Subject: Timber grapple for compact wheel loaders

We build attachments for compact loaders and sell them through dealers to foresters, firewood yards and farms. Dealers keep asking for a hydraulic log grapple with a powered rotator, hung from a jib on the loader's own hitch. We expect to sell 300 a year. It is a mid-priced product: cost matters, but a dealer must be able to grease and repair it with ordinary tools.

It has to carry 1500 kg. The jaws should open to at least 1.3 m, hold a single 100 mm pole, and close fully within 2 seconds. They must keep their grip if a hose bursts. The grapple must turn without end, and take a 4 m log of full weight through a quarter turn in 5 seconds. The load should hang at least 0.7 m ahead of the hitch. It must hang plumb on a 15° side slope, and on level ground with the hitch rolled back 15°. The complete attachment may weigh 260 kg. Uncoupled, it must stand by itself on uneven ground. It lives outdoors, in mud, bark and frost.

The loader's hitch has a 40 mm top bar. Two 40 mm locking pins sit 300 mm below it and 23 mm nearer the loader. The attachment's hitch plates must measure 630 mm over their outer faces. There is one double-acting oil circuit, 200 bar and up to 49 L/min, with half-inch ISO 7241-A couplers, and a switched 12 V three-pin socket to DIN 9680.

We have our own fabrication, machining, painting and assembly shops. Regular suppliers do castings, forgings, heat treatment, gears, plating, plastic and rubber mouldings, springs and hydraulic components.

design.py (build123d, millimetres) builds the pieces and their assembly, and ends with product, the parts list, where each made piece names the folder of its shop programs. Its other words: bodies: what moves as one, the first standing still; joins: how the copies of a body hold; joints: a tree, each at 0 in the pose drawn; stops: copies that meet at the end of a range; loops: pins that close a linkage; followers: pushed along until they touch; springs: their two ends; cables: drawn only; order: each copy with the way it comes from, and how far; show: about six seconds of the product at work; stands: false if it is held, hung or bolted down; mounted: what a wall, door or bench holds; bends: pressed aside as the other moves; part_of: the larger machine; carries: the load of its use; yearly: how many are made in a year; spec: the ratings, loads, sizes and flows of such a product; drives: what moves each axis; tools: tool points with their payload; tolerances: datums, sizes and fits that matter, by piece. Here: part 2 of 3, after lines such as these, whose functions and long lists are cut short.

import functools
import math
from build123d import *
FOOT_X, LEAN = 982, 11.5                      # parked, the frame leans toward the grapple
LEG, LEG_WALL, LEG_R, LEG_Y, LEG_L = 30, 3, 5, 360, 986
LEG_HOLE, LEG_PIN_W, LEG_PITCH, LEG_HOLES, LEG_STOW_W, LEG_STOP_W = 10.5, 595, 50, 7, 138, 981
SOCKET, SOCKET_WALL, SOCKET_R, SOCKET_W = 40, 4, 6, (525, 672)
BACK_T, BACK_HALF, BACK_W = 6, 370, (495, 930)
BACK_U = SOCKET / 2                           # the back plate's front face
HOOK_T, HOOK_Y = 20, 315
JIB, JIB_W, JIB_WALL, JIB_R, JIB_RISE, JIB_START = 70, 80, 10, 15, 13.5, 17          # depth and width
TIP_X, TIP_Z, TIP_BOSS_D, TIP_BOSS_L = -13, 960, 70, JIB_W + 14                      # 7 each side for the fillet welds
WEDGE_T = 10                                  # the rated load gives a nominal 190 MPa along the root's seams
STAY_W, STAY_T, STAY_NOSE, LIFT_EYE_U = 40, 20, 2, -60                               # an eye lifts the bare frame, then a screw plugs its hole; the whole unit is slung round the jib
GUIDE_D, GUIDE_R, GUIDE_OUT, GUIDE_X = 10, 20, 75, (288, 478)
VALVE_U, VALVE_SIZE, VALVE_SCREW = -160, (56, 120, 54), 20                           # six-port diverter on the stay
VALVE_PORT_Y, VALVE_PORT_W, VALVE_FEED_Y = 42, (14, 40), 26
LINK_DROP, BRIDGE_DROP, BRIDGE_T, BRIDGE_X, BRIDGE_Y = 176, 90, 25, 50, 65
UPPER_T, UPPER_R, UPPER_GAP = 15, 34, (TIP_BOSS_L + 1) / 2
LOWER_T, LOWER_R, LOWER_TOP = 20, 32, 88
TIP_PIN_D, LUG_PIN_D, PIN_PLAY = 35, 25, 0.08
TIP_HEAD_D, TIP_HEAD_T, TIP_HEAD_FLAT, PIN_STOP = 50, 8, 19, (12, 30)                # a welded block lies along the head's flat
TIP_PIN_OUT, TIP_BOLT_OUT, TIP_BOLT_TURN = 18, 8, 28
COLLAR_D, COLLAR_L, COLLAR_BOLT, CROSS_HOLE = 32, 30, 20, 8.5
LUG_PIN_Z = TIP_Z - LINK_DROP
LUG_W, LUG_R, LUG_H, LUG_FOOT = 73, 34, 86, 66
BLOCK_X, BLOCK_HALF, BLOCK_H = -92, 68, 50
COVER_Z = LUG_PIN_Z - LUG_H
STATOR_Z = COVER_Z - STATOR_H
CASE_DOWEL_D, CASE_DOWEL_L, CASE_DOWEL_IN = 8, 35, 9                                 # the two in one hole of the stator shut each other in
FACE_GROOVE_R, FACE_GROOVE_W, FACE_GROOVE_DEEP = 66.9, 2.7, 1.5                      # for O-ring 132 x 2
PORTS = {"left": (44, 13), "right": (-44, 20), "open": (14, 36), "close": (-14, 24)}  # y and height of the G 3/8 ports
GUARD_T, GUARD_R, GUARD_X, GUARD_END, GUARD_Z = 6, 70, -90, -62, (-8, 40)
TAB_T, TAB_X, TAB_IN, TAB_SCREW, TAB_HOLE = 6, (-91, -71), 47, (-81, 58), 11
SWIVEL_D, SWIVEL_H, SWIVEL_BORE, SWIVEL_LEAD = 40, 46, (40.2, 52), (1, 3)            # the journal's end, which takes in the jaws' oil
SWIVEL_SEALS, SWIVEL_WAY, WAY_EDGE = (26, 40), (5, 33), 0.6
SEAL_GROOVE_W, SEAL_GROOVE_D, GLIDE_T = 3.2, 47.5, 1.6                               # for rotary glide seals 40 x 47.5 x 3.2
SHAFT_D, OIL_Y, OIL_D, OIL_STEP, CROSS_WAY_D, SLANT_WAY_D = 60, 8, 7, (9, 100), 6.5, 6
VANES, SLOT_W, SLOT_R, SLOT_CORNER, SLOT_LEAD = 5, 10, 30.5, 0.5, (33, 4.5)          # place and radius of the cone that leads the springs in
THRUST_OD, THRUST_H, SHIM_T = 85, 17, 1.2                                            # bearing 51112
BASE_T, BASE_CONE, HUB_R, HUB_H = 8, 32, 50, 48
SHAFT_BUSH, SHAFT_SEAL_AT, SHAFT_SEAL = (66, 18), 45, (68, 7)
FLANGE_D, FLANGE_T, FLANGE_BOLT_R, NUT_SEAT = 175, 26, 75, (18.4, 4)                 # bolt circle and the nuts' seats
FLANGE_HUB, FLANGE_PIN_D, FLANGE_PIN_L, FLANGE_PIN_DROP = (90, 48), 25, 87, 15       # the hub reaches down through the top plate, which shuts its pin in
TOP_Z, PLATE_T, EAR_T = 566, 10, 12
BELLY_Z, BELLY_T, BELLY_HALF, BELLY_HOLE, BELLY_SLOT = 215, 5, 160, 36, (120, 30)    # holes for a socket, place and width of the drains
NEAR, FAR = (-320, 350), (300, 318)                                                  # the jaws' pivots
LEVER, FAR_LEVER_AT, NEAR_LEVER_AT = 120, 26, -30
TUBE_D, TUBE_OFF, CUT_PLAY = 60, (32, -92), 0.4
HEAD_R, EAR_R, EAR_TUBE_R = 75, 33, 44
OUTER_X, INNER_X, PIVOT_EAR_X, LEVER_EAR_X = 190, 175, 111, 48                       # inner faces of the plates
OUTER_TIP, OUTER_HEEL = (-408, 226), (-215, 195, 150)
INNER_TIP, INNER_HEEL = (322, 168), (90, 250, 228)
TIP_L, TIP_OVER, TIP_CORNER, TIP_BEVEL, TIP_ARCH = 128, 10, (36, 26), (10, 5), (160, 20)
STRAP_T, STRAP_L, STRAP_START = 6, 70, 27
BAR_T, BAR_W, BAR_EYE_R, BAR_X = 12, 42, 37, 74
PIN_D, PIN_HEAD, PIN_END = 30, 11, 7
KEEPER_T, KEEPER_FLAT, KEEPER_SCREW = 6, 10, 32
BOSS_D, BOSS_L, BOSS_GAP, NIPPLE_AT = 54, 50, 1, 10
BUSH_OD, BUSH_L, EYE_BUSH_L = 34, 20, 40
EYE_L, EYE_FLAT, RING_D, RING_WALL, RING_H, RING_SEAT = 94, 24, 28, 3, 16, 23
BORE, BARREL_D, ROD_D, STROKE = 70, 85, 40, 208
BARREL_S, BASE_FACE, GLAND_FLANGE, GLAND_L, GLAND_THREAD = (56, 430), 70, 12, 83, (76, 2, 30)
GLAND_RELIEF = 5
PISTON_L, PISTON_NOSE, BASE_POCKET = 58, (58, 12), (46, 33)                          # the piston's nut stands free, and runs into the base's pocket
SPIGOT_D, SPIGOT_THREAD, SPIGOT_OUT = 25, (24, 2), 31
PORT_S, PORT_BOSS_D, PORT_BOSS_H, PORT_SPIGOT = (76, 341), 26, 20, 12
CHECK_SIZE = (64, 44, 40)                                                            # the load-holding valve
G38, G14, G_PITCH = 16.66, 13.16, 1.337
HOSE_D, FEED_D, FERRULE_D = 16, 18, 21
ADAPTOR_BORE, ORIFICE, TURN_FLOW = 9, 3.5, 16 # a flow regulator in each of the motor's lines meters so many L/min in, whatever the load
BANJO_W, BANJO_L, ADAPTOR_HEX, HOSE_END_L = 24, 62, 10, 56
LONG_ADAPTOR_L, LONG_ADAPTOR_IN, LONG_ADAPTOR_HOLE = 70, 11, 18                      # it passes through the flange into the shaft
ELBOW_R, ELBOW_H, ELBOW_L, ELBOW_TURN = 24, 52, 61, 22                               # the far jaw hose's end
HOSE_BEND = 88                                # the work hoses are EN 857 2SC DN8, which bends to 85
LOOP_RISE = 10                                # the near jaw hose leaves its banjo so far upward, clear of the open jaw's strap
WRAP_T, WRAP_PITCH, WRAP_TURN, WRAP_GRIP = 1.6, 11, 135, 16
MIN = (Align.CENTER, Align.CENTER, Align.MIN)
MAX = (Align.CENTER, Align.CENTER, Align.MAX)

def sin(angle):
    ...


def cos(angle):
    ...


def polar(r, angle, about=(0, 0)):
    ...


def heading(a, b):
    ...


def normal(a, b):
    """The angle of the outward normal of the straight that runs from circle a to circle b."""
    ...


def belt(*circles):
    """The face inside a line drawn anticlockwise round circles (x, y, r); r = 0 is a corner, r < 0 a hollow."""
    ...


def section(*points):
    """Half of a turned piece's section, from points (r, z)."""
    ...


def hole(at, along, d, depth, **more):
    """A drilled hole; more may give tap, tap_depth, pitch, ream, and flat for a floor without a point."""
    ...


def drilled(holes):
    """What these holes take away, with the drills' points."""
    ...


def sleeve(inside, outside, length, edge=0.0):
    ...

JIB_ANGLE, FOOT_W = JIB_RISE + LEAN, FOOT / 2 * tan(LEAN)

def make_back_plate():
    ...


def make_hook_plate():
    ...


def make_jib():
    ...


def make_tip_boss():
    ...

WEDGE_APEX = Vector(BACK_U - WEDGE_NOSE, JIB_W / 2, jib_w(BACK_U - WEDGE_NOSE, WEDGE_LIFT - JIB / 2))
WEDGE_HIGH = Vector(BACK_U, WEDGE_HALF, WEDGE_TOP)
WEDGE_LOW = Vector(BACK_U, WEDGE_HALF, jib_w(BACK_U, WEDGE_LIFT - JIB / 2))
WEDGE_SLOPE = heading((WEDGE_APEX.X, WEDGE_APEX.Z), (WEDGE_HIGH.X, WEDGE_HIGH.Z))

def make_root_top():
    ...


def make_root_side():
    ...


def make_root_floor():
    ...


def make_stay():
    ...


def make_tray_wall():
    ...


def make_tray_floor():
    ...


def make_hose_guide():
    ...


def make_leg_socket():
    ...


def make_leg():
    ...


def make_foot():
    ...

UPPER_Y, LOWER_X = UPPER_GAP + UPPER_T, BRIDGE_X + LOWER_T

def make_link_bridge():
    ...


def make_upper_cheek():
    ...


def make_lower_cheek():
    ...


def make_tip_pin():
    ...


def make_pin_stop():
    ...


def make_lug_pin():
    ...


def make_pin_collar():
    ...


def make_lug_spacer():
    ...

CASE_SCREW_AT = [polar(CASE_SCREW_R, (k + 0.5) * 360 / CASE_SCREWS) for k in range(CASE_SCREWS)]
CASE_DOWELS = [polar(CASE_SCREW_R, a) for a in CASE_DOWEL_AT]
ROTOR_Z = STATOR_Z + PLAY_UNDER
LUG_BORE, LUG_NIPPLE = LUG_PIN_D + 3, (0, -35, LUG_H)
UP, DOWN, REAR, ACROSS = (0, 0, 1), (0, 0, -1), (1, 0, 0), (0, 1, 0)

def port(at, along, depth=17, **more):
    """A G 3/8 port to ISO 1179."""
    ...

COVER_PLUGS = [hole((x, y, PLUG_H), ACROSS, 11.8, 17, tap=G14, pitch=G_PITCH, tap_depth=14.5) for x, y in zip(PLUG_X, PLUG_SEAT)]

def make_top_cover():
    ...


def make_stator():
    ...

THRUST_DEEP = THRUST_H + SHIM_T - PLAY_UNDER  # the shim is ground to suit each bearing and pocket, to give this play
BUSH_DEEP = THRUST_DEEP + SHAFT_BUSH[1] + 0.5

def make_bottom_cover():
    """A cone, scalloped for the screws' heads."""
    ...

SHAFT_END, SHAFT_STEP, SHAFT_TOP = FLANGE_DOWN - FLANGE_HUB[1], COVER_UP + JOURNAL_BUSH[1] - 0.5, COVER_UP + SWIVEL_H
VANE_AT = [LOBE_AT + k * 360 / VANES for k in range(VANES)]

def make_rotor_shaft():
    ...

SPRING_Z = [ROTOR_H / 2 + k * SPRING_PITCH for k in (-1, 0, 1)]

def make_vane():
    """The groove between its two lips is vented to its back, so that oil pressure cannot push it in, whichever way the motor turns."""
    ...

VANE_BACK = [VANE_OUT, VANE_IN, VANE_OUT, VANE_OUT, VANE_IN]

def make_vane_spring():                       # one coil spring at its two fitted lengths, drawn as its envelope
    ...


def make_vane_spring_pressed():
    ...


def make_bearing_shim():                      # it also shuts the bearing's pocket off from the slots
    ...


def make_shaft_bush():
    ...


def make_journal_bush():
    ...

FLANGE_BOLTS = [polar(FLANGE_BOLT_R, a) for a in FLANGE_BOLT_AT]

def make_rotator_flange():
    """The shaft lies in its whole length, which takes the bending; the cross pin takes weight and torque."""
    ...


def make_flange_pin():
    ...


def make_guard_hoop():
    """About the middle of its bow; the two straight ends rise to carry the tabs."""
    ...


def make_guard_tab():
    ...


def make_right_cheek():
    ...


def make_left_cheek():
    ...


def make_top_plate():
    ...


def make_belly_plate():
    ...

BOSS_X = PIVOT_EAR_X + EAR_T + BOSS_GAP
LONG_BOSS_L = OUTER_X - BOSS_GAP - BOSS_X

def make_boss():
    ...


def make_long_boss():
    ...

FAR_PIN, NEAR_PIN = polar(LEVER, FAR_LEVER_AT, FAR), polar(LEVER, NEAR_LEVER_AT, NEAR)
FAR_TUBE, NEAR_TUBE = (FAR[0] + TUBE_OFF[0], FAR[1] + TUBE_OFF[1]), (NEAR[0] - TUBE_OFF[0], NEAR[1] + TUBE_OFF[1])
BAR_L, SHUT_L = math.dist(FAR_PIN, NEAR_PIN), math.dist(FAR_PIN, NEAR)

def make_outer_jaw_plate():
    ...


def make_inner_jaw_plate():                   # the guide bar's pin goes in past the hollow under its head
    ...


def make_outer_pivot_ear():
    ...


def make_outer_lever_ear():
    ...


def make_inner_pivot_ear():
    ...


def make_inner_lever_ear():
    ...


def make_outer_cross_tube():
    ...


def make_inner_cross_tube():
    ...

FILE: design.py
def tip_plate(half):
    """Its edge lies along x at y = 0, and is bevelled on the side that meets the log."""
    with BuildPart() as plate:
        with BuildSketch():
            Polygon((half - TIP_CORNER[0], 0), (half, TIP_CORNER[1]), (half, TIP_L), (-half, TIP_L), (-half, TIP_CORNER[1]), (TIP_CORNER[0] - half, 0), align=None)
            arch = (TIP_ARCH[0] ** 2 + TIP_ARCH[1] ** 2) / 2 / TIP_ARCH[1]
            with Locations((0, TIP_L - TIP_ARCH[1] + arch)):
                Circle(arch, mode=Mode.SUBTRACT)
        extrude(amount=PLATE_T)
        chamfer(plate.edges().filter_by(Axis.X).group_by(Axis.Y)[0].sort_by(Axis.Z)[-1], TIP_BEVEL[1], TIP_BEVEL[0], reference=plate.faces().sort_by(Axis.Y)[0])
    return plate.part


def make_outer_tip_plate():
    return tip_plate(OUTER_X + PLATE_T)


def make_inner_tip_plate():
    return tip_plate(INNER_X + PLATE_T)


def make_ear_strap():
    with BuildPart() as strap:
        Box(2 * (LEVER_EAR_X + EAR_T), STRAP_L, STRAP_T, align=(Align.CENTER, Align.MIN, Align.MIN))
    return strap.part


def make_guide_bar():
    with BuildPart() as bar:
        with BuildSketch():
            with Locations((BAR_L / 2, 0)):
                Rectangle(BAR_L, BAR_W)
            with Locations((0, 0), (BAR_L, 0)):
                Circle(BAR_EYE_R)
            fillet(vertices().filter_by(lambda v: abs(abs(v.Y) - BAR_W / 2) < 0.01), 60)
            with Locations((0, 0), (BAR_L, 0)):
                Circle((BOSS_D + CUT_PLAY) / 2, mode=Mode.SUBTRACT)
        extrude(amount=BAR_T)
    return bar.part


KEEPER_SLOT = KEEPER_T + 0.5
PIN_LENGTHS = {"short": INNER_X + PLATE_T - PIVOT_EAR_X + PIN_END, "pivot": OUTER_X + PLATE_T - PIVOT_EAR_X + PIN_END,
               "eye": 2 * (LEVER_EAR_X + EAR_T) + PIN_HEAD, "lever": 2 * (PIVOT_EAR_X + EAR_T) + PIN_HEAD}


def keyed_pin(length):
    """It goes in along +z from the plate's face at z = 0; the keeper lies in a slot on its +x side."""
    with BuildPart() as pin:
        with Locations((0, 0, -PIN_HEAD)):
            Cylinder((PIN_D - PIN_PLAY) / 2, length + PIN_HEAD, align=MIN)
        chamfer(pin.edges().filter_by(GeomType.CIRCLE), 1.5)
        with Locations((KEEPER_FLAT, 0, 0.1)):
            Box(PIN_D, PIN_D, KEEPER_SLOT, align=(Align.MIN, Align.CENTER, Align.MAX), mode=Mode.SUBTRACT)
        fillet(pin.edges().filter_by(Axis.Y).filter_by(lambda e: abs(e.center().X - KEEPER_FLAT) < 0.01), 0.5)
    return pin.part


def make_short_pin():
    return keyed_pin(PIN_LENGTHS["short"])


def make_pivot_pin():
    return keyed_pin(PIN_LENGTHS["pivot"])


def make_eye_pin():
    return keyed_pin(PIN_LENGTHS["eye"])


def make_lever_pin():
    return keyed_pin(PIN_LENGTHS["lever"])


def make_keeper():
    edge = KEEPER_FLAT + 0.3
    with BuildPart() as keeper:
        extrude(belt((edge + 3, 15, 3), (edge + 3, -15, 3), (KEEPER_SCREW, 0, 12)), KEEPER_T, dir=UP)
        with Locations((KEEPER_SCREW, 0)):
            Hole(4.5)
    return keeper.part


# ================================================================ cylinder; each piece stands along z = s
GLAND_S = BARREL_S[1] - GLAND_L               # the gland's inner face, where the piston stands with the jaws shut
PISTON_S = GLAND_S - PISTON_L
BASE_STOP = PISTON_S - STROKE                 # the end of the base's nose, where it stands with them open
ROD_END = SHUT_L - EYE_FLAT
ROD_R, PISTON_R = (ROD_D - 0.06) / 2, BORE / 2 - 0.15
GUIDE_RING, PISTON_SEAL = (10, 1.5), (6.4, 7.5)                                      # width and depth of their grooves
PISTON_MID = (PISTON_L - PISTON_NOSE[1]) / 2
PISTON_GROOVES = [(PISTON_MID - 14, *GUIDE_RING), (PISTON_MID, *PISTON_SEAL), (PISTON_MID + 14, *GUIDE_RING)]
GLAND_GROOVES = [(20, *GUIDE_RING), (40, *GUIDE_RING), (68, 8, 5), (GLAND_L + 5, 5, 4)]   # two guide rings, rod seal, wiper
GLAND_RING, SPIGOT_RING = (16, 4, 65.2), (PISTON_L - 14, 2.8, 21.8)                   # place, width and root of O-ring grooves
BARREL_HOLES = [hole((BARREL_D / 2, 0, s), (-1, 0, 0), PORT_SPIGOT, 12) for s in PORT_S]
GLAND_HOLES = [hole((0, y, GLAND_L + GLAND_FLANGE), DOWN, 6, 7) for y in (-33, 33)]  # for a pin spanner


def make_cylinder_eye():
    """Along z from its middle; the flat for the weld faces +y, the nipple +x."""
    with BuildPart() as eye:
        with Locations((0, 0, -EYE_L / 2)):
            add(sleeve(BUSH_OD, BOSS_D, EYE_L, 0.5))
        with Locations((0, EYE_FLAT, 0)):
            Box(BOSS_D, 10, ROD_D + 4, align=(Align.CENTER, Align.MIN, Align.CENTER), mode=Mode.SUBTRACT)
        with Locations(Plane.YZ.offset(RING_SEAT)):
            Cylinder(RING_D / 2 + 0.2, 10, align=MIN, mode=Mode.SUBTRACT)
            Cylinder(3, RING_SEAT, align=MAX, mode=Mode.SUBTRACT)
    return eye.part


def make_nipple_guard():
    return sleeve(RING_D - 2 * RING_WALL, RING_D, RING_H)


def make_cylinder_base():
    r, spigot, nose, (pocket, deep) = BARREL_D / 2, BORE / 2 - 0.05, PISTON_NOSE[0] / 2, BASE_POCKET
    with BuildPart() as base:
        revolve(section((0, EYE_FLAT), (12, EYE_FLAT), (21, EYE_FLAT + 9), (r - 6, EYE_FLAT + 12), (r, EYE_FLAT + 18), (r, BARREL_S[0] - 3), (r - 3, BARREL_S[0]), (spigot, BARREL_S[0]),
                        (spigot, BASE_FACE - 1), (spigot - 1, BASE_FACE), (nose, BASE_FACE), (nose, BASE_STOP), (pocket / 2, BASE_STOP), (pocket / 2, BASE_STOP - deep), (0, BASE_STOP - deep)), Axis.Z)
    return base.part


def make_barrel():
    (start, end), r, (thread, _, deep) = BARREL_S, BARREL_D / 2, GLAND_THREAD
    with BuildPart() as barrel:
        revolve(section((BORE / 2, start), (r - 3, start), (r, start + 3), (r, end), (thread / 2, end), (thread / 2, end - deep - 6), (thread / 2 - 1.1, end - deep - 6), (BORE / 2, end - deep - 13)), Axis.Z)
        add(drilled(BARREL_HOLES), mode=Mode.SUBTRACT)
    return barrel.part


PORT_BOSS_HOLES = [port((0, 0, PORT_BOSS_H), DOWN, 16.5), hole((0, 0, PORT_BOSS_H), DOWN, 7, PORT_BOSS_H + 5)]


def make_port_boss():
    r, spigot = PORT_BOSS_D / 2, PORT_SPIGOT / 2 - 0.1
    with BuildPart() as part:
        revolve(section((0, -4), (spigot, -4), (spigot, 0), (r, 0), (r, PORT_BOSS_H), (0, PORT_BOSS_H)), Axis.Z)
        add(drilled(PORT_BOSS_HOLES), mode=Mode.SUBTRACT)
    return part.part


ROD_TAIL, ROD_THREAD = PISTON_S - SPIGOT_OUT, PISTON_S + 4


def make_piston_rod():
    spigot, thread = SPIGOT_D / 2 - 0.02, SPIGOT_THREAD[0] / 2
    with BuildPart() as rod:
        revolve(section((0, ROD_TAIL), (thread - 1.5, ROD_TAIL), (thread, ROD_TAIL + 1.5), (thread, ROD_THREAD + 3), (spigot, ROD_THREAD + 5), (spigot, GLAND_S),
                        (ROD_R - 1.5, GLAND_S), (ROD_R, GLAND_S + 4), (ROD_R, ROD_END - 8), (12, ROD_END), (0, ROD_END)), Axis.Z)
        with Locations((0, 0, PISTON_S + SPIGOT_RING[0] - SPIGOT_RING[1] / 2)):
            add(sleeve(SPIGOT_RING[2], ROD_D, SPIGOT_RING[1]), mode=Mode.SUBTRACT)
    return rod.part


def make_piston():
    (nose, step), bore = PISTON_NOSE, SPIGOT_D / 2
    with BuildPart() as piston:
        revolve(section((bore, 0), (PISTON_R - 1, 0), (PISTON_R, 1), (PISTON_R, PISTON_L - step - 1), (PISTON_R - 1, PISTON_L - step), (nose / 2, PISTON_L - step),
                        (nose / 2, PISTON_L), (bore + 1, PISTON_L), (bore, PISTON_L - 1)), Axis.Z)
        for z, wide, depth in PISTON_GROOVES:
            with Locations((0, 0, z - wide / 2)):
                add(sleeve(BORE - 2 * depth, BORE + 2, wide), mode=Mode.SUBTRACT)
    return piston.part


def make_gland():
    (thread, _, long), r, bore, top = GLAND_THREAD, BORE / 2 - 0.04, ROD_D / 2 + 0.15, GLAND_L + GLAND_FLANGE
    with BuildPart() as gland:
        revolve(section((bore, 0), (r - 1, 0), (r, 1), (r, GLAND_L - long), (thread / 2 - 1.5, GLAND_L - long), (thread / 2, GLAND_L - long + 1.5), (thread / 2, GLAND_L - GLAND_RELIEF), (thread / 2 - 1.5, GLAND_L - GLAND_RELIEF),
                        (thread / 2 - 1.5, GLAND_L), (BARREL_D / 2, GLAND_L), (BARREL_D / 2, top - 2), (BARREL_D / 2 - 2, top), (bore, top)), Axis.Z)
        for z, wide, depth in GLAND_GROOVES:
            with Locations((0, 0, z - wide / 2)):
                Cylinder(ROD_D / 2 + depth, wide, align=MIN, mode=Mode.SUBTRACT)
        with Locations((0, 0, GLAND_RING[0] - GLAND_RING[1] / 2)):
            add(sleeve(GLAND_RING[2], BORE + 2, GLAND_RING[1]), mode=Mode.SUBTRACT)
        add(drilled(GLAND_HOLES), mode=Mode.SUBTRACT)
    return gland.part


# ================================================================ bought parts
HEXAGON = {8: (13, 5.3, 6.8, 9.2), 12: (18, 7.5, 10.8, 14.4), 24: (36, 15, 21.5, 28.7)}   # across flats; height of head, nut and lock nut


def hexagon(flats, low, high):
    r = flats / 2
    with BuildPart() as part:
        with BuildSketch(Plane.XY.offset(low)):
            RegularPolygon(r, 6, major_radius=False)
        extrude(amount=high - low)
        revolve(section((0, low), (0.98 * r, low), (1.2 * r, low + 0.13 * r), (1.2 * r, high - 0.13 * r), (0.98 * r, high), (0, high)), Axis.Z, mode=Mode.INTERSECT)
    return part.part


def shank(d, length):
    return Solid.revolve(section((0, -length), (d / 2 - 0.6, -length), (d / 2, 0.6 - length), (d / 2, 0), (0, 0)), 360, Axis.Z)


def hex_bolt(d, length):
    with BuildPart() as bolt:
        add([shank(d, length), hexagon(HEXAGON[d][0], 0, HEXAGON[d][1])])
    return bolt.part


def cap_screw(d, length):
    head, key = {8: (13, 6), 10: (16, 8)}[d]
    with BuildPart() as screw:
        Cylinder(head / 2, d, align=MIN)
        chamfer(screw.edges().group_by(Axis.Z)[-1], d / 10)
        add(shank(d, length))
        with BuildSketch(Plane.XY.offset(d)):
            RegularPolygon(key / 2, 6, major_radius=False)
        extrude(amount=-0.55 * d, mode=Mode.SUBTRACT)
    return screw.part


def nut(d):
    flats, _, high, top = HEXAGON[d]
    with BuildPart() as part:
        add(hexagon(flats, 0, high))
        with Locations((0, 0, high)):
            Cone(0.47 * flats, 0.4 * flats, top - high, align=MIN)
        Hole(d / 2)
    return part.part


SPRING_WASHER_OD = 18.1  # outer diameter, greatest
SPRING_WASHER_S = 2.2  # thickness, pressed flat
SPRING_WASHER_B = 3.5  # width of the section


def make_spring_washer_washer():
    with BuildPart() as washer:
        Cylinder(SPRING_WASHER_OD / 2, SPRING_WASHER_S, align=(Align.CENTER, Align.CENTER, Align.MIN))
        Cylinder(SPRING_WASHER_OD / 2 - SPRING_WASHER_B, 3 * SPRING_WASHER_S, mode=Mode.SUBTRACT)
        with Locations(Location((SPRING_WASHER_OD / 2, 0, SPRING_WASHER_S / 2), (30, 0, 0))):  # the slanting split
            Box(SPRING_WASHER_OD / 2, 0.12 * SPRING_WASHER_B + 0.1, 4 * SPRING_WASHER_S, mode=Mode.SUBTRACT)
    return washer.part


def dowel(d, length):
    with BuildPart() as pin:
        Cylinder(d / 2, length, align=MIN)
        chamfer(pin.edges().filter_by(GeomType.CIRCLE), d / 10)
    return pin.part


def o_ring(bore, cord):
    with BuildPart() as ring:
        Torus((bore + cord) / 2, cord / 2)
    return ring.part


def bush(bore, outside, length):
    """A wrapped bronze bush to ISO 3547, with its grease hole toward +x."""
    with BuildPart() as part:
        add(sleeve(bore, outside, length, 0.4))
        with Locations(Plane.YZ), Locations((0, length / 2)):
            Cylinder(2, outside, align=MIN, mode=Mode.SUBTRACT)
    return part.part


def u_cup(bore, outside, high):
    """Before fitting, with its lips standing out: the heel on z = 0, the lips toward +z."""
    r, w = bore / 2, (outside - bore) / 2
    shape = ((0.5, 0.6), (0.3, 1), (0.05, 1), (-0.08, 0.85), (-0.07, 0.35), (0, 0), (1, 0), (1.07, 0.35), (1.08, 0.85), (0.95, 1), (0.7, 1))
    with BuildPart() as seal:
        revolve(section(*[(r + a * w, b * high) for a, b in shape]), Axis.Z)
    return seal.part


def make_dirt_ring():
    r, high = SHAFT_D / 2 - 0.7, STATOR_Z - HUB_H - TOP_Z - FLANGE_T
    with BuildPart() as ring:
        revolve(section((r, 0), (r + 6, 0), (r + 6, 1.5), (r + 3, 1.5), (r + 7, high), (r + 5.5, high), (r, 2)), Axis.Z)
    return ring.part


THRUST_BALL_BEARING_BORE = SHAFT_D  # bore of the shaft washer
THRUST_BALL_BEARING_OD = THRUST_OD  # outside diameter of the housing washer
THRUST_BALL_BEARING_H = THRUST_H  # height
THRUST_BALL_BEARING_HB = 62  # bore of the housing washer, clear of the shaft
THRUST_BALL_BEARING_R = 1  # smallest corner radius of the washers
THRUST_BALL_BEARING_BALL = 9.525  # ball diameter
THRUST_BALL_BEARING_N = 21  # balls


def thrust_ball_bearing_helper(bore, outside):
    with BuildPart() as washer:
        Cylinder(outside / 2, (THRUST_BALL_BEARING_H - 0.55 * THRUST_BALL_BEARING_BALL) / 2, align=(Align.CENTER, Align.CENTER, Align.MIN))
        Cylinder(bore / 2, THRUST_BALL_BEARING_H, mode=Mode.SUBTRACT)
        fillet(washer.edges().filter_by(GeomType.CIRCLE).group_by(Axis.Z)[0], THRUST_BALL_BEARING_R)
        with Locations((0, 0, THRUST_BALL_BEARING_H / 2 + 0.02 * THRUST_BALL_BEARING_BALL - 0.02)):
            Torus((THRUST_BALL_BEARING_BORE + THRUST_BALL_BEARING_OD) / 4, 0.52 * THRUST_BALL_BEARING_BALL, mode=Mode.SUBTRACT)  # the groove that the balls run in
    return washer.part


def make_thrust_ball_bearing_housing_washer():
    return thrust_ball_bearing_helper(THRUST_BALL_BEARING_HB, THRUST_BALL_BEARING_OD)


def make_thrust_ball_bearing_balls():
    with BuildPart() as balls:
        Cylinder((THRUST_BALL_BEARING_BORE + THRUST_BALL_BEARING_OD) / 4 + 0.58 * THRUST_BALL_BEARING_BALL, 0.35 * THRUST_BALL_BEARING_BALL)  # the cage
        Cylinder((THRUST_BALL_BEARING_BORE + THRUST_BALL_BEARING_OD) / 4 - 0.58 * THRUST_BALL_BEARING_BALL, THRUST_BALL_BEARING_H, mode=Mode.SUBTRACT)
        with PolarLocations((THRUST_BALL_BEARING_BORE + THRUST_BALL_BEARING_OD) / 4, THRUST_BALL_BEARING_N):
            Sphere(THRUST_BALL_BEARING_BALL / 2)
    return Pos(0, 0, THRUST_BALL_BEARING_H / 2) * balls.part


def make_thrust_ball_bearing_shaft_washer():
    return Location((0, 0, THRUST_BALL_BEARING_H), (180, 0, 0)) * thrust_ball_bearing_helper(THRUST_BALL_BEARING_BORE, THRUST_BALL_BEARING_OD - 0.2)


GREASE_NIPPLE_D = 6  # thread, major diameter
GREASE_NIPPLE_DEEP = 5.5  # length of the thread
GREASE_NIPPLE_AF = 7  # hexagon, across flats
GREASE_NIPPLE_BODY = 3  # height of the hexagon
GREASE_NIPPLE_ANGLE = 0  # the head's lean from the thread's axis
GREASE_NIPPLE_Z = 3  # height at which the head's axis leaves the thread's
GREASE_NIPPLE_OUT = 0  # along the head's axis to its foot
GREASE_NIPPLE_HEAD = 6.5  # diameter of the head's bead, which the coupler grips


def make_grease_nipple_nipple():
    lean = math.radians(GREASE_NIPPLE_ANGLE)
    along = (math.sin(lean), 0, math.cos(lean))
    with BuildPart() as nipple:
        Cylinder(GREASE_NIPPLE_D / 2, GREASE_NIPPLE_DEEP, align=(Align.CENTER, Align.CENTER, Align.MAX))
        chamfer(nipple.edges().group_by(Axis.Z)[0], 0.6)
        with BuildSketch():
            RegularPolygon(GREASE_NIPPLE_AF / 2, 6, major_radius=False, rotation=30)  # a flat faces +x
        extrude(amount=GREASE_NIPPLE_BODY)
        with BuildSketch(Plane(origin=(0, 0, GREASE_NIPPLE_Z), x_dir=(along[2], 0, -along[0]), z_dir=(0, -1, 0))):  # half the head
            f = GREASE_NIPPLE_OUT
            Polygon((0, 0), (3, 0), (3, f), (2.45, f + 1.4), (2.45, f + 2.8), (GREASE_NIPPLE_HEAD / 2, f + 3.8), (GREASE_NIPPLE_HEAD / 2, f + 4.9), (1.6, f + 7.5), (0, f + 7.5), align=None)
        revolve(axis=Axis((0, 0, GREASE_NIPPLE_Z), along))
        with Locations(Plane(origin=(0, 0, GREASE_NIPPLE_Z), x_dir=(along[2], 0, -along[0]), z_dir=along).offset(GREASE_NIPPLE_OUT + 7.5)):
            Cylinder(1, 1, mode=Mode.SUBTRACT)
            with Locations((0, 0, -0.9)):
                Sphere(0.9)  # the ball that closes it
        with Locations((0, 0, -GREASE_NIPPLE_DEEP)):
            Cylinder(1.25, GREASE_NIPPLE_DEEP + GREASE_NIPPLE_Z, align=(Align.CENTER, Align.CENTER, Align.MIN), mode=Mode.SUBTRACT)
    return nipple.part


def screw_plug(d, length, key, collar=0):
    with BuildPart() as plug:
        add(shank(d, length))
        if collar:
            Cylinder(collar / 2, 3, align=MIN)
        with BuildSketch(Plane.XY.offset(3 if collar else 0)):
            RegularPolygon(key / 2, 6, major_radius=False)
        extrude(amount=-key, mode=Mode.SUBTRACT)
    return plug.part


BOW_D, BOW_OUT, BOW_ROOT = 2.5, 48, 3.5


def make_leg_pin():
    with BuildPart() as pin:
        add(shank(10, SOCKET + 5))
        Cylinder(9, 2 * BOW_ROOT, align=MIN)
        chamfer(pin.edges().group_by(Axis.Z)[-1], 1)
        with Locations((0, 0, BOW_ROOT)):
            Cylinder(BOW_D / 2 + 0.05, 20, rotation=(90, 0, 0), mode=Mode.SUBTRACT)
    return pin.part


def make_leg_pin_bow():
    """The spring wire of a tube linch pin: it swings round the socket, and its eye snaps over the pin's point."""
    far, eye, side = -SOCKET - 3.5, 5.2 + BOW_D / 2, 12
    with BuildPart() as bow:
        with BuildLine():
            FilletPolyline((0, -8, BOW_ROOT), (0, side, BOW_ROOT), (-BOW_OUT, 0, BOW_ROOT), (-BOW_OUT, 0, far), (-eye, 0, far), radius=3)
        with BuildSketch(Plane.XZ.offset(8)):
            with Locations((0, BOW_ROOT)):
                Circle(BOW_D / 2)
        sweep()
        with Locations((0, 0, far)):
            Torus(eye, BOW_D / 2 + 0.02)
    return bow.part


def ferrule(start, end, hose):
    """The crimped sleeve of a hose end, with its pressed rings and the room for the hose."""
    r, mid = hose / 2 + (FERRULE_D - HOSE_D) / 2, (start + end) / 2
    return Solid.revolve(section((3.5, start), (r - 1, start), (r, start + 1), (r, mid - 7), (r - 0.6, mid - 6), (r - 0.6, mid - 3), (r, mid - 2), (r, mid + 4), (r - 0.6, mid + 5), (r - 0.6, mid + 8), (r, mid + 9),
                                 (r, end), (hose / 2 + 0.1, end), (hose / 2 + 0.1, end - 6), (3.5, end - 6)), 360, Axis.Z)


def make_adaptor(bore, length=12):
    with BuildPart() as adaptor:
        add([shank(G38, length), hexagon(22, 0, ADAPTOR_HEX)])
        Cylinder(G38 / 2, ADAPTOR_HEX + 12, align=MIN)
        Hole(bore / 2)
    return adaptor.part


def hose_end(hose):
    with BuildPart() as end:
        add([hexagon(22, 0, 18), ferrule(23, HOSE_END_L, hose)])
        Cylinder(8, 24, align=MIN)
        Cylinder(G38 / 2, 10, align=MIN, mode=Mode.SUBTRACT)
        Cylinder(3.5, 25, align=MIN, mode=Mode.SUBTRACT)
    return end.part


def make_elbow_end():
    """A swept 90 degree hose end; the hose leaves along +x."""
    with BuildLine(Plane.XZ) as bend:
        FilletPolyline((0, 10), (0, ELBOW_H), (ELBOW_L - 30, ELBOW_H), radius=ELBOW_R)
    with BuildPart() as end:
        add([hexagon(22, 0, 18), Pos(0, 0, ELBOW_H) * Rot(0, 90, 0) * ferrule(ELBOW_L - 33, ELBOW_L, HOSE_D)])
        for r, mode in ((6, Mode.ADD), (3.5, Mode.SUBTRACT)):
            with BuildSketch(Plane.XY.offset(10)):
                Circle(r)
            sweep(path=bend.line, mode=mode)
        Cylinder(G38 / 2, 10, align=MIN, mode=Mode.SUBTRACT)
    return end.part


def banjo_eye():
    """An eye between its two sealing washers, with the room that the oil runs round in."""
    return Solid.revolve(section((G38 / 2 + 0.1, 0), (12, 0), (12, 2), (14, 6), (14, BANJO_W - 6), (12, BANJO_W - 2), (12, BANJO_W), (G38 / 2 + 0.1, BANJO_W),
                                 (G38 / 2 + 0.1, BANJO_W - 7), (11, BANJO_W - 7), (11, 7), (G38 / 2 + 0.1, 7)), 360, Axis.Z)


def make_banjo():
    with BuildPart() as banjo:
        add(banjo_eye())
        with Locations(Plane.YZ), Locations((0, BANJO_W / 2)):
            add(ferrule(BANJO_L - 33, BANJO_L, HOSE_D))
            with Locations((0, 0, 12)):
                Cylinder(5.5, BANJO_L - 44, align=MIN)
            Cylinder(3.5, BANJO_L, align=MIN, mode=Mode.SUBTRACT)
    return banjo.part


def banjo_bolt(grip):
    with BuildPart() as bolt:
        add([shank(G38, grip + 11), hexagon(22, 0, 8)])
        with Locations((0, 0, -6)):
            Cylinder(4.5, grip + 6, align=MAX, mode=Mode.SUBTRACT)
        with Locations((0, 0, -BANJO_W / 2)):
            Cylinder(3, G38 + 2, rotation=(0, 90, 0), mode=Mode.SUBTRACT)
    return bolt.part


CHECK_PORTS = ((16, -1), (34, 1))             # distance from the banjo bolt, and side


def make_check_valve():
    """Sold with its pipe and far eye. x runs along the cylinder from the base port, z up from the bosses."""
    (long, wide, high), reach = CHECK_SIZE, PORT_S[1] - PORT_S[0]
    with BuildPart() as valve:
        with Locations((long / 2 - 16, 0, 0)):
            Box(long, wide, high, align=MIN)
        chamfer(valve.edges().filter_by(Axis.X), 2)
        with Locations(Plane(origin=(-16, 0, high / 2), z_dir=(-1, 0, 0))):                 # the cartridge
            add(hexagon(24, 0, 10))
            Cylinder(9, 18, align=MIN)
        with Locations((reach, 0, 0)):
            add(banjo_eye())
        with Locations(Plane.YZ.offset(long - 16)), Locations((0, BANJO_W / 2)):
            add(hexagon(20, 0, 18))
            Cylinder(6, reach - long + 4, align=MIN)
            with Locations((0, 0, -14)):
                Cylinder(4, reach - long + 24, align=MIN, mode=Mode.SUBTRACT)
        Hole(G38 / 2 + 0.1)
        with Locations((0, 0, 7)):
            Cylinder(11, high - 14, align=MIN, mode=Mode.SUBTRACT)
        for x, side in CHECK_PORTS:
            with Locations(Plane(origin=(x, side * wide / 2, high / 2), z_dir=(0, -side, 0))):
                Cylinder(G38 / 2, 13, align=MIN, mode=Mode.SUBTRACT)
                Cylinder(7, 26 if side > 0 else 20, align=MIN, mode=Mode.SUBTRACT)
    return valve.part


VALVE_WORK = [(s * VALVE_PORT_Y, w) for w in VALVE_PORT_W for s in (-1, 1)]
COIL_D, COIL_L = 45, 58


def make_diverter():
    """Four work ports face the jib's tip, two supply ports face up, the coil is on the far side.
    The two relief cartridges of the rotator's ports are at the back."""
    deep, wide, high = VALVE_SIZE
    with BuildPart() as valve:
        Box(*VALVE_SIZE, align=MIN)
        fillet(valve.edges().filter_by(Axis.Z), 3)
        with Locations(Plane(origin=(0, wide / 2, high / 2), x_dir=REAR, z_dir=ACROSS)):
            Cylinder(COIL_D / 2, COIL_L, align=MIN)
            Cylinder(15, COIL_L + 20, align=MIN)
        with Locations((0, wide / 2 + COIL_L / 2, high / 2 + 18)):                           # plug to EN 175301-803 A
            Box(28, 28, 34, align=MIN)
            with Locations((14, 0, 20)):
                Cylinder(8, 20, rotation=(0, 90, 0), align=MIN)
        with Locations(Plane.YZ.offset(deep / 2)), Locations(*VALVE_WORK[:2]):
            add(hexagon(22, 0, 9))
            Cylinder(8, 22, align=MIN)
        with Locations(*[(s * VALVE_SCREW, 0) for s in (-1, 1)]):
            Hole(4.5)
        with Locations(Plane.YZ.offset(-deep / 2)), Locations(*VALVE_WORK):
            Cylinder(G38 / 2, 14, align=MIN, mode=Mode.SUBTRACT)
        with Locations(*[(0, s * VALVE_FEED_Y, high) for s in (-1, 1)]):
            Cylinder(G38 / 2, 14, align=MAX, mode=Mode.SUBTRACT)
    return valve.part


COUPLER_L = 100


def make_coupler():
    """The hose enters at z = 0; the sleeve and mouth are at -z."""
    with BuildPart() as coupler:
        add([ferrule(-36, 0, FEED_D), hexagon(27, -58, -40)])
        revolve(section((3.5, -35), (3.5, -80), (10.3, -80), (10.3, -COUPLER_L), (17, -COUPLER_L), (19, 2 - COUPLER_L), (19, -90), (18, -88), (18, -76), (19, -74), (19, -66), (14, -62), (13, -57), (9, -57), (9, -35)), Axis.Z)
    return coupler.part


def make_dust_cap():
    """It plugs the coupler's mouth; its strap ends in a ring round the coupler's neck."""
    with BuildPart() as cap:
        revolve(section((0, 14 - COUPLER_L), (10.6, 14 - COUPLER_L), (10.6, -COUPLER_L), (19, -COUPLER_L), (19, -6 - COUPLER_L), (0, -6 - COUPLER_L)), Axis.Z)
        with Locations((0, 0, -39.5)):
            add(sleeve(17.4, 34, 3))
        with BuildSketch(Plane.XZ):
            with Locations((1, -(COUPLER_L + 42) / 2)):
                Circle(36)
                Circle(33.5, mode=Mode.SUBTRACT)
            split(bisect_by=Plane.YZ.offset(14))
        extrude(amount=4, both=True)
    return cap.part


def make_power_plug():
    with BuildPart() as plug:
        revolve(section((0, -4), (3.6, -4), (3.6, 0), (7, 0), (13, -20), (13, -62), (11, -62), (11, -48), (0, -48)), Axis.Z)
        with Locations((0, 0, -48)), PolarLocations(6, 3):
            Cylinder(2, 12, align=MAX)
    return plug.part


# ================================================================ places
FRAME = Location((FOOT_X, 0, 0), (0, -LEAN, 0))
ON_JIB = Location((TIP_X, 0, TIP_Z), (0, JIB_RISE, 0))
ON_COVER, ON_ROTOR = Pos(0, 0, COVER_Z), Pos(0, 0, ROTOR_Z)
ON_STAY = FRAME * Pos(0, 0, BACK_W[1])
ON_VALVE = ON_STAY * Pos(VALVE_U, 0, STAY_T)
CYLINDER_RISE, BAR_RISE = heading(NEAR, FAR_PIN), heading(NEAR_PIN, FAR_PIN)
SIDES = (-1, 1)


def at(origin, z_dir, x_dir=None):
    return Location(Plane(origin=origin, z_dir=z_dir, x_dir=x_dir))


def spot(place, point=(0, 0, 0)):
    return [round(v, 3) for v in (place * Pos(point)).position]


def way(place, vector=UP):
    return [round(a - b, 5) for a, b in zip((place * Pos(vector)).position, place.position)]


def yz(angle):
    return (0, *polar(1, angle))


def upright(side, x, thickness):
    """A plate that is drawn in (y, z), with its inner face at x on that side."""
    return Location(Plane.YZ.offset(x if side > 0 else -x - thickness))


def on_pin(point, x, toward, angle):
    """On a pin's axis at x; z points along toward * x, and x at that angle in (y, z)."""
    return at((x, *point), (toward, 0, 0), yz(angle))


def on_sheet(a, b, c, inside):
    """The flat triangle on corners a, b, c of the root wedge, with its thickness away from inside."""
    up = (b - a).cross(c - a).normalized()
    return FRAME * at(a if up.dot(inside - a) < 0 else a - up * WEDGE_T, up, (b - a).normalized())


def on_tip(tip, angle):
    """A tip plate on the back of its jaw; angle is that of the back's outward normal."""
    inward, run = Vector(yz(angle + 180)), Vector(yz(angle + (90 if tip[0] < 0 else -90)))
    return at(Vector(0, *tip) - inward * PLATE_T - run * TIP_OVER, inward, run.cross(inward))


def flip(v, side):
    return Vector(v.X, side * v.Y, v.Z)


WEDGE_INSIDE = Vector(BACK_U - 10, 0, (WEDGE_HIGH.Z + WEDGE_LOW.Z) / 2)
ROOT_TOP = FRAME * Location((WEDGE_APEX.X, 0, WEDGE_APEX.Z), (0, -WEDGE_SLOPE, 0))
ROOT_SIDES = [on_sheet(flip(WEDGE_APEX, s), flip(WEDGE_LOW, s), flip(WEDGE_HIGH, s), WEDGE_INSIDE) for s in SIDES]
ROOT_FLOORS = [on_sheet(flip(WEDGE_APEX, s), Vector(WEDGE_LOW.X, s * JIB_W / 2, WEDGE_LOW.Z), flip(WEDGE_LOW, s), WEDGE_INSIDE) for s in SIDES]
ON_TRAY = FRAME * Location((BACK_U, 0, BACK_W[0]), (0, 0, -90))
LEGS = [FRAME * Pos(0, s * LEG_Y, 0) for s in SIDES]
LEG_PINS = [p * at((0, s * SOCKET / 2, LEG_PIN_W), (0, s, 0), (cos(15), 0, sin(15))) for p, s in zip(LEGS, SIDES)]
TIP_BOSS = at((TIP_X, TIP_BOSS_L / 2, TIP_Z), (0, -1, 0), (-cos(20), 0, sin(20)))
TIP_BOLT_WAY = (sin(TIP_BOLT_TURN), 0, cos(TIP_BOLT_TURN))
TIP_PIN = at((TIP_X, UPPER_Y, TIP_Z), (0, -1, 0), TIP_BOLT_WAY)
TIP_BOLT = at((TIP_X, -UPPER_Y - TIP_BOLT_OUT, TIP_Z), TIP_BOLT_WAY, (cos(TIP_BOLT_TURN), 0, -sin(TIP_BOLT_TURN)))
LUG_BOLT = Pos(TIP_X + LOWER_X + COLLAR_BOLT, 0, LUG_PIN_Z)
THRUST = Pos(0, 0, STATOR_Z - THRUST_DEEP)
ON_VANES = [ON_ROTOR * Rot(0, 0, a) for a in VANE_AT]
SPRINGS = {k: [ON_VANES[k] * at((SLOT_R, 0, z), REAR) for z in SPRING_Z] for k in range(VANES)}
CYLINDER = at((0, *NEAR), yz(CYLINDER_RISE), yz(CYLINDER_RISE + 90))
EYES = [on_pin(NEAR, 0, -1, CYLINDER_RISE + 90), on_pin(FAR_PIN, 0, 1, CYLINDER_RISE + 90)]
PORT_BOSSES = [CYLINDER * at((BARREL_D / 2, 0, s), REAR, UP) for s in PORT_S]
CHECK = PORT_BOSSES[0] * Pos(0, 0, PORT_BOSS_H)
STRAP_ANGLE = normal((*NEAR, EAR_R), (*NEAR_TUBE, EAR_TUBE_R))
STRAP = at((0, *polar(EAR_R, STRAP_ANGLE, polar(STRAP_START, STRAP_ANGLE + 90, NEAR))), yz(STRAP_ANGLE), (-1, 0, 0))
OUTER_BACK, INNER_BACK = normal((*OUTER_TIP, 0), OUTER_HEEL), normal(INNER_HEEL, (*INNER_TIP, 0))

BAR_BOSS_X = (LEVER_EAR_X + EAR_T + PIVOT_EAR_X + BOSS_L) / 2
# Bosses 1 and 2 are the body's near pivots, 3 to 6 the guide bars' eyes
BOSSES = [*[on_pin(NEAR, s * BOSS_X, s, 90) for s in SIDES], *[on_pin(p, s * BAR_BOSS_X, -s, a) for s in SIDES for p, a in ((NEAR_PIN, 60), (FAR_PIN, 90))]]
LONG_BOSSES = [on_pin(FAR, s * BOSS_X, s, 90) for s in SIDES]
BUSHES = [*[p * Pos(0, 0, z) for p in BOSSES for z in (0, BOSS_L - BUSH_L)], *[p * Pos(0, 0, z) for p in LONG_BOSSES for z in (0, LONG_BOSS_L - BUSH_L)],
          *[p * Pos(0, 0, z) for p in EYES for z in (-EYE_L / 2, EYE_L / 2 - EYE_BUSH_L)]]
NIPPLES = [*[p * at((BOSS_D / 2 - 1, 0, NIPPLE_AT), REAR) for p in BOSSES + LONG_BOSSES], *[p * at((RING_SEAT, 0, 0), REAR) for p in EYES],
           TIP_BOSS * at((TIP_BOSS_D / 2 - 1, 0, TIP_BOSS_L / 2), REAR), ON_COVER * at(LUG_NIPPLE, (0, -1, 0))]
SHORT_PINS = [*[on_pin(NEAR, s * (INNER_X + PLATE_T), -s, heading(NEAR, NEAR_TUBE)) for s in SIDES], *[on_pin(NEAR_PIN, s * (PIVOT_EAR_X + EAR_T), -s, heading(NEAR_PIN, NEAR_TUBE)) for s in SIDES]]
PIVOT_PINS = [on_pin(FAR, s * (OUTER_X + PLATE_T), -s, heading(FAR, FAR_TUBE)) for s in SIDES]
EYE_PIN = on_pin(NEAR, LEVER_EAR_X + EAR_T, -1, heading(NEAR, NEAR_TUBE))
LEVER_PIN = on_pin(FAR_PIN, -PIVOT_EAR_X - EAR_T, 1, heading(FAR_PIN, FAR_TUBE))
KEYED = [*SHORT_PINS, EYE_PIN, *PIVOT_PINS, LEVER_PIN]
# Banjos 1 to 4 sit on the rotator's head, 5 and 6 on the load-holding valve
BANJOS = [*[ON_COVER * at((BLOCK_X, *PORTS[n]), (-1, 0, 0), UP) for n in ("right", "close", "open", "left")],
          *[CHECK * at((x, s * CHECK_SIZE[1] / 2, CHECK_SIZE[2] / 2), (0, s, 0), (-cos(CYLINDER_RISE + LOOP_RISE), 0, sin(CYLINDER_RISE + LOOP_RISE)) if s < 0 else REAR) for x, s in CHECK_PORTS]]
# Screwed-in fittings: the diverter's two ports for turning and two for the jaws, the shaft's two, and the two of the supply
ADAPTORS = [*[ON_VALVE * at((-VALVE_SIZE[0] / 2, y, w), (-1, 0, 0), ACROSS) for y, w in VALVE_WORK],
            *[at((0, s * (SHAFT_D / 2 - LONG_ADAPTOR_IN + LONG_ADAPTOR_L), TOP_Z + FLANGE_T / 2), (0, s, 0), (-sin(ELBOW_TURN), 0, -cos(ELBOW_TURN))) for s in SIDES],
            *[ON_VALVE * Pos(0, s * VALVE_FEED_Y, VALVE_SIZE[2]) for s in SIDES]]
HOSE_ENDS = [p * Pos(0, 0, ADAPTOR_HEX + 2) for p in ADAPTORS]
COUPLERS = [at((600, -338, 828), (-0.1, 0.05, 1), (1, 0, 0.1)), at((560, 370, 825), (0.35, -0.35, 1), (1, 0, -0.35))]
POWER_PLUG = at((680, 150, 850), (0.6, 0, 0.25))
# The near jaw hose lies in one plane, with x outward and y up from its banjo: it rises from the flange in an S, and comes back in a half circle
LOOP_FOOT, LOOP_HEAD = Vector(spot(BANJOS[4], (BANJO_L - 5, 0, BANJO_W / 2))), Vector(spot(HOSE_ENDS[4], (0, 0, HOSE_END_L - 5)))
LOOP = Plane(origin=LOOP_FOOT, x_dir=(0, -1, 0), z_dir=Vector(0, -1, 0).cross(LOOP_HEAD - LOOP_FOOT))
LOOP_CENTRE = polar(HOSE_BEND, 90 + LOOP_RISE)


def make_hose_wrap():
    """The spiral guard on the near jaw hose, wound on from the ferrule; its turns are drawn as rings."""
    start, top = Vector(*tuple(LOOP.to_local_coords(LOOP_HEAD))[:2]), Vector(*polar(HOSE_BEND, 90, LOOP_CENTRE))
    with BuildLine() as line:
        rise = TangentArc(start, (start + top) / 2, tangent=(1, 0))
        TangentArc(rise @ 1, top, tangent=rise % 1)
        CenterArc(LOOP_CENTRE, HOSE_BEND, 90, -WRAP_TURN)
    path = line.wire()
    path, r, wide = path.trim(8 / path.length, 1), HOSE_D / 2, FERRULE_D / 2 - 0.1
    turns = int(path.length / WRAP_PITCH)
    with BuildPart() as wrap:
        with Locations(*[path.location_at((k + 0.5) / turns) for k in range(turns)]):
            Cylinder(r + WRAP_T, WRAP_PITCH - 3)
        with Locations(at(start, REAR)):
            add(Solid.revolve(section((wide, 5 - WRAP_GRIP), (wide + WRAP_T, 5 - WRAP_GRIP), (wide + WRAP_T, 6), (r + 1, 11), (r + 0.4, 9), (wide, 5.5)), 360, Axis.Z))
        for size, mode in ((r + 0.7, Mode.ADD), (r, Mode.SUBTRACT)):
            with BuildSketch(path.location_at(0)):
                Circle(size)
            sweep(path=path, mode=mode)
    return wrap.part


def jaw_turns(stroke):
    """How far the outer and the inner jaw have opened when the rod has gone in by stroke."""
    def corner(a, b, opposite):
        return math.degrees(math.acos((a * a + b * b - opposite ** 2) / (2 * a * b)))
    lever = heading(FAR, NEAR) - corner(math.dist(FAR, NEAR), LEVER, SHUT_L - stroke)
    pin = polar(LEVER, lever, FAR)
    return lever - FAR_LEVER_AT, NEAR_LEVER_AT - heading(NEAR, pin) + corner(math.dist(NEAR, pin), LEVER, BAR_L)


if __name__ == "__main__":
    hook, root_side, root_floor, guide, socket, leg, foot = make_hook_plate(), make_root_side(), make_root_floor(), make_hose_guide(), make_leg_socket(), make_leg(), make_foot()
    upper, lower, tab, vane = make_upper_cheek(), make_lower_cheek(), make_guard_tab(), make_vane()
    spring, spring_pressed, short_boss, long_boss = make_vane_spring(), make_vane_spring_pressed(), make_boss(), make_long_boss()
    outer_plate, outer_pivot, outer_lever = make_outer_jaw_plate(), make_outer_pivot_ear(), make_outer_lever_ear()
    inner_plate, inner_pivot, inner_lever = make_inner_jaw_plate(), make_inner_pivot_ear(), make_inner_lever_ear()
    bar, short_pin, pivot_pin, keeper, eye, guard, port_boss = make_guide_bar(), make_short_pin(), make_pivot_pin(), make_keeper(), make_cylinder_eye(), make_nipple_guard(), make_port_boss()
    leg_pin, stop_bolt, cross_bolt, keeper_bolt, flange_bolt, nut8, nut12 = make_leg_pin(), hex_bolt(8, 40), hex_bolt(8, 45), hex_bolt(8, 16), hex_bolt(12, 50), nut(8), nut(12)
    valve_screw, case_screw, guard_screw = cap_screw(8, 70), cap_screw(10, 80), cap_screw(10, 20)
    jaw_bush, tip_bush, lug_bush, nipple = bush(PIN_D, BUSH_OD, BUSH_L), bush(TIP_PIN_D, TIP_PIN_D + 4, 30), bush(LUG_PIN_D, LUG_BORE, 25), make_grease_nipple_nipple()
    case_dowel = dowel(CASE_DOWEL_D, CASE_DOWEL_L)
    face_ring, journal_ring, glide_ring = o_ring(132, 2), o_ring(43, 2.5), sleeve(SWIVEL_D, SWIVEL_D + 2 * GLIDE_T, SEAL_GROOVE_W - 0.2)
    eye_bush, long_adaptor = bush(PIN_D, BUSH_OD, EYE_BUSH_L), make_adaptor(ADAPTOR_BORE, LONG_ADAPTOR_L)
    plug, adaptor, banjo, hollow_bolt, work_end, feed_end = screw_plug(G14, 12, 6, 18), make_adaptor(ADAPTOR_BORE), make_banjo(), banjo_bolt(BANJO_W), hose_end(HOSE_D), hose_end(FEED_D)
    piston_guide, rod_guide = sleeve(BORE - 2 * GUIDE_RING[1], BORE, GUIDE_RING[0] - 0.3), sleeve(ROD_D, ROD_D + 2 * GUIDE_RING[1], GUIDE_RING[0] - 0.3)
    coupler, dust_cap, leg_pin_bow, restrictor, spring_washer = make_coupler(), make_dust_cap(), make_leg_pin_bow(), make_adaptor(ORIFICE), make_spring_washer_washer()
    assembly = Compound(children=[
        FRAME * at((BACK_U, 0, sum(BACK_W) / 2), REAR, ACROSS) * make_back_plate(),  # Back plate-1
        *[FRAME * Location(Plane.XZ.offset(y)) * hook for y in (HOOK_Y - HOOK_T, -HOOK_Y)],  # Hook plate
        ON_JIB * make_jib(),  # Jib-1
        TIP_BOSS * make_tip_boss(),  # Tip boss-1
        ROOT_TOP * make_root_top(),  # Root top-1
        *[p * root_side for p in ROOT_SIDES],  # Root side
        *[p * root_floor for p in ROOT_FLOORS],  # Root floor
        ON_STAY * make_stay(),  # Stay-1
        ON_TRAY * make_tray_wall(),  # Tray wall-1
        ON_TRAY * make_tray_floor(),  # Tray floor-1
        *[ON_JIB * Location((GUIDE_X[0], s * JIB_W / 2, 0), (90 - 90 * s, 0, 0)) * guide for s in SIDES],  # Hose guide
        *[p * socket for p in LEGS],  # Leg socket
        *[p * leg for p in LEGS],  # Leg
        *[p * Pos(0, 0, FOOT_W) * foot for p in LEGS],  # Foot
        *[p * leg_pin for p in LEG_PINS],  # Leg pin
        *[p * leg_pin_bow for p in LEG_PINS],  # Leg pin bow
        *[p * at((0, s * LEG / 2, LEG_STOP_W), (0, s, 0)) * stop_bolt for p, s in zip(LEGS, SIDES)],  # Leg stop bolt
        *[p * at((0, -s * LEG / 2, LEG_STOP_W), (0, -s, 0)) * nut8 for p, s in zip(LEGS, SIDES)],  # Lock nut M8
        ON_STAY * Pos(LIFT_EYE_U, 0, STAY_T) * hex_bolt(12, 25),  # Stay plug-1
        *[TIP_BOSS * Pos(0, 0, z) * tip_bush for z in (0, TIP_BOSS_L - 30)],  # Tip bush
        ON_VALVE * make_diverter(),  # Diverter valve-1
        *[ON_VALVE * Pos(s * VALVE_SCREW, 0, VALVE_SIZE[2]) * valve_screw for s in SIDES],  # Valve screw

        Pos(TIP_X, 0, TIP_Z - BRIDGE_DROP - BRIDGE_T) * make_link_bridge(),  # Link bridge-1
        *[Pos(TIP_X, y, TIP_Z) * Location(Plane.XZ) * upper for y in (-UPPER_GAP, UPPER_Y)],  # Upper cheek
        *[Location((TIP_X, 0, LUG_PIN_Z), (0, 0, turn)) * upright(1, BRIDGE_X, LOWER_T) * lower for turn in (180, 0)],  # Lower cheek
        at((TIP_X + LOWER_X, 0, LUG_PIN_Z), REAR, UP) * make_pin_collar(),  # Pin collar-1
        TIP_PIN * make_tip_pin(),  # Tip pin-1
        TIP_PIN * Pos(-TIP_HEAD_FLAT - CUT_PLAY - PIN_STOP[0] / 2, 0, -TIP_HEAD_T) * make_pin_stop(),  # Pin stop-1
        at((TIP_X - LOWER_X, 0, LUG_PIN_Z), REAR, UP) * make_lug_pin(),  # Lug pin-1
        at((TIP_X - BRIDGE_X, 0, LUG_PIN_Z), REAR) * make_lug_spacer(),  # Lug spacer-1
        *[p * Pos(0, 0, d / 2) * cross_bolt for p, d in ((TIP_BOLT, TIP_PIN_D), (LUG_BOLT, COLLAR_D))],  # Cross bolt
        *[p * Rot(180, 0, 0) * Pos(0, 0, d / 2) * nut8 for p, d in ((TIP_BOLT, TIP_PIN_D), (LUG_BOLT, COLLAR_D))],  # Lock nut M8

        ON_COVER * make_top_cover(),  # Top cover-1
        Pos(0, 0, STATOR_Z) * make_stator(),  # Stator-1
        Pos(0, 0, STATOR_Z) * make_bottom_cover(),  # Bottom cover-1
        *[at((*p, STATOR_Z - BASE_T), DOWN) * case_screw for p in CASE_SCREW_AT],  # Housing screw
        *[at((*p, z), toward, REAR) * case_dowel for z, toward in ((STATOR_Z - CASE_DOWEL_IN, UP), (COVER_Z + CASE_DOWEL_IN, DOWN)) for p in CASE_DOWELS],  # Housing dowel
        *[Pos(0, 0, z) * face_ring for z in (STATOR_Z + FACE_GROOVE_DEEP / 2, COVER_Z - FACE_GROOVE_DEEP / 2)],  # Stator O-ring
        *[at((s * LUG_W / 2, 0, LUG_PIN_Z), (-s, 0, 0), UP) * lug_bush for s in SIDES],  # Lug bush
        *[ON_COVER * at(h["at"], (0, -1, 0)) * plug for h in COVER_PLUGS],  # Cover plug
        ON_COVER * Pos(GUARD_X, 0, 0) * make_guard_hoop(),  # Guard hoop-1
        *[ON_COVER * p * tab for p in (Location((0, 0, BLOCK_H + TAB_T), (180, 0, 0)), Pos(0, 0, BLOCK_H))],  # Guard tab
        *[ON_COVER * Pos(TAB_SCREW[0], s * TAB_SCREW[1], BLOCK_H + TAB_T + SPRING_WASHER_S) * guard_screw for s in SIDES],  # Guard screw
        *[ON_COVER * Pos(TAB_SCREW[0], s * TAB_SCREW[1], BLOCK_H + TAB_T) * spring_washer for s in SIDES],  # Spring washer
        ON_COVER * make_journal_bush(),  # Journal bush-1
        *[ON_COVER * Pos(0, 0, h) * journal_ring for h in SWIVEL_SEALS],  # Journal O-ring
        *[ON_COVER * Pos(0, 0, h - SEAL_GROOVE_W / 2 + 0.1) * glide_ring for h in SWIVEL_SEALS],  # Glide ring
        Pos(0, 0, STATOR_Z - BUSH_DEEP) * make_shaft_bush(),  # Shaft bush-1
        Pos(0, 0, STATOR_Z - SHAFT_SEAL_AT) * u_cup(SHAFT_D, SHAFT_SEAL[0], SHAFT_SEAL[1] - 1),  # Shaft seal-1
        THRUST * make_thrust_ball_bearing_housing_washer(),  # Bearing housing washer-1
        THRUST * make_thrust_ball_bearing_balls(),  # Bearing balls-1
        THRUST * make_thrust_ball_bearing_shaft_washer(),  # Bearing shaft washer-1
        THRUST * Pos(0, 0, THRUST_H) * make_bearing_shim(),  # Bearing shim-1
        ON_ROTOR * make_rotor_shaft(),  # Rotor shaft-1
        *[p * Pos(back, 0, 0) * vane for p, back in zip(ON_VANES, VANE_BACK)],  # Vane
        *[p * spring for k in (0, 2, 3) for p in SPRINGS[k]],  # Vane spring
        *[p * spring_pressed for k in (1, 4) for p in SPRINGS[k]],  # Vane spring pressed
        ON_ROTOR * Pos(0, -OIL_Y, SHAFT_TOP) * screw_plug(10, 8, 5),  # Shaft plug-1
        Pos(0, 0, TOP_Z + FLANGE_T) * make_dirt_ring(),  # Dirt ring-1
        Pos(0, 0, TOP_Z) * make_rotator_flange(),  # Rotator flange-1
        at((-FLANGE_PIN_L / 2, 0, TOP_Z - FLANGE_PIN_DROP), REAR) * make_flange_pin(),  # Flange pin-1
        *[at((*p, TOP_Z - PLATE_T), DOWN) * flange_bolt for p in FLANGE_BOLTS],  # Flange bolt
        *[Pos(*p, TOP_Z + FLANGE_T - NUT_SEAT[1]) * nut12 for p in FLANGE_BOLTS],  # Lock nut M12

        Pos(0, 0, TOP_Z - PLATE_T) * make_top_plate(),  # Top plate-1
        Pos() * make_left_cheek(),  # Left cheek-1
        Pos() * make_right_cheek(),  # Right cheek-1
        Pos(0, 0, BELLY_Z) * make_belly_plate(),  # Belly plate-1
        *[p * short_boss for p in BOSSES],  # Boss
        *[p * long_boss for p in LONG_BOSSES],  # Long boss
        *[upright(s, OUTER_X, PLATE_T) * outer_plate for s in SIDES],  # Outer jaw plate
        *[upright(s, PIVOT_EAR_X, EAR_T) * outer_pivot for s in SIDES],  # Outer pivot ear
        *[upright(s, LEVER_EAR_X, EAR_T) * outer_lever for s in SIDES],  # Outer lever ear
        on_pin(FAR_TUBE, -OUTER_X - PLATE_T, 1, 0) * make_outer_cross_tube(),  # Outer cross tube-1
        on_tip(OUTER_TIP, OUTER_BACK) * make_outer_tip_plate(),  # Outer tip plate-1
        *[upright(s, INNER_X, PLATE_T) * inner_plate for s in SIDES],  # Inner jaw plate
        *[upright(s, PIVOT_EAR_X, EAR_T) * inner_pivot for s in SIDES],  # Inner pivot ear
        *[upright(s, LEVER_EAR_X, EAR_T) * inner_lever for s in SIDES],  # Inner lever ear
        on_pin(NEAR_TUBE, -INNER_X - PLATE_T, 1, 0) * make_inner_cross_tube(),  # Inner cross tube-1
        on_tip(INNER_TIP, INNER_BACK) * make_inner_tip_plate(),  # Inner tip plate-1
        STRAP * make_ear_strap(),  # Ear strap-1
        *[on_pin(NEAR_PIN, x, 1, BAR_RISE) * bar for x in (-BAR_X - BAR_T, BAR_X)],  # Guide bar
        *[p * short_pin for p in SHORT_PINS],  # Short pin
        *[p * pivot_pin for p in PIVOT_PINS],  # Pivot pin
        EYE_PIN * make_eye_pin(),  # Eye pin-1
        LEVER_PIN * make_lever_pin(),  # Lever pin-1
        *[p * Pos(0, 0, -KEEPER_T) * keeper for p in KEYED],  # Keeper
        *[p * at((KEEPER_SCREW, 0, -KEEPER_T), DOWN) * keeper_bolt for p in KEYED],  # Keeper bolt
        *[p * jaw_bush for p in BUSHES[:-4]],  # Jaw bush
        *[p * eye_bush for p in BUSHES[-4:]],  # Eye bush
        *[p * nipple for p in NIPPLES],  # Grease nipple

        *[p * eye for p in EYES],  # Cylinder eye
        *[p * at((RING_SEAT, 0, 0), REAR) * guard for p in EYES],  # Nipple guard
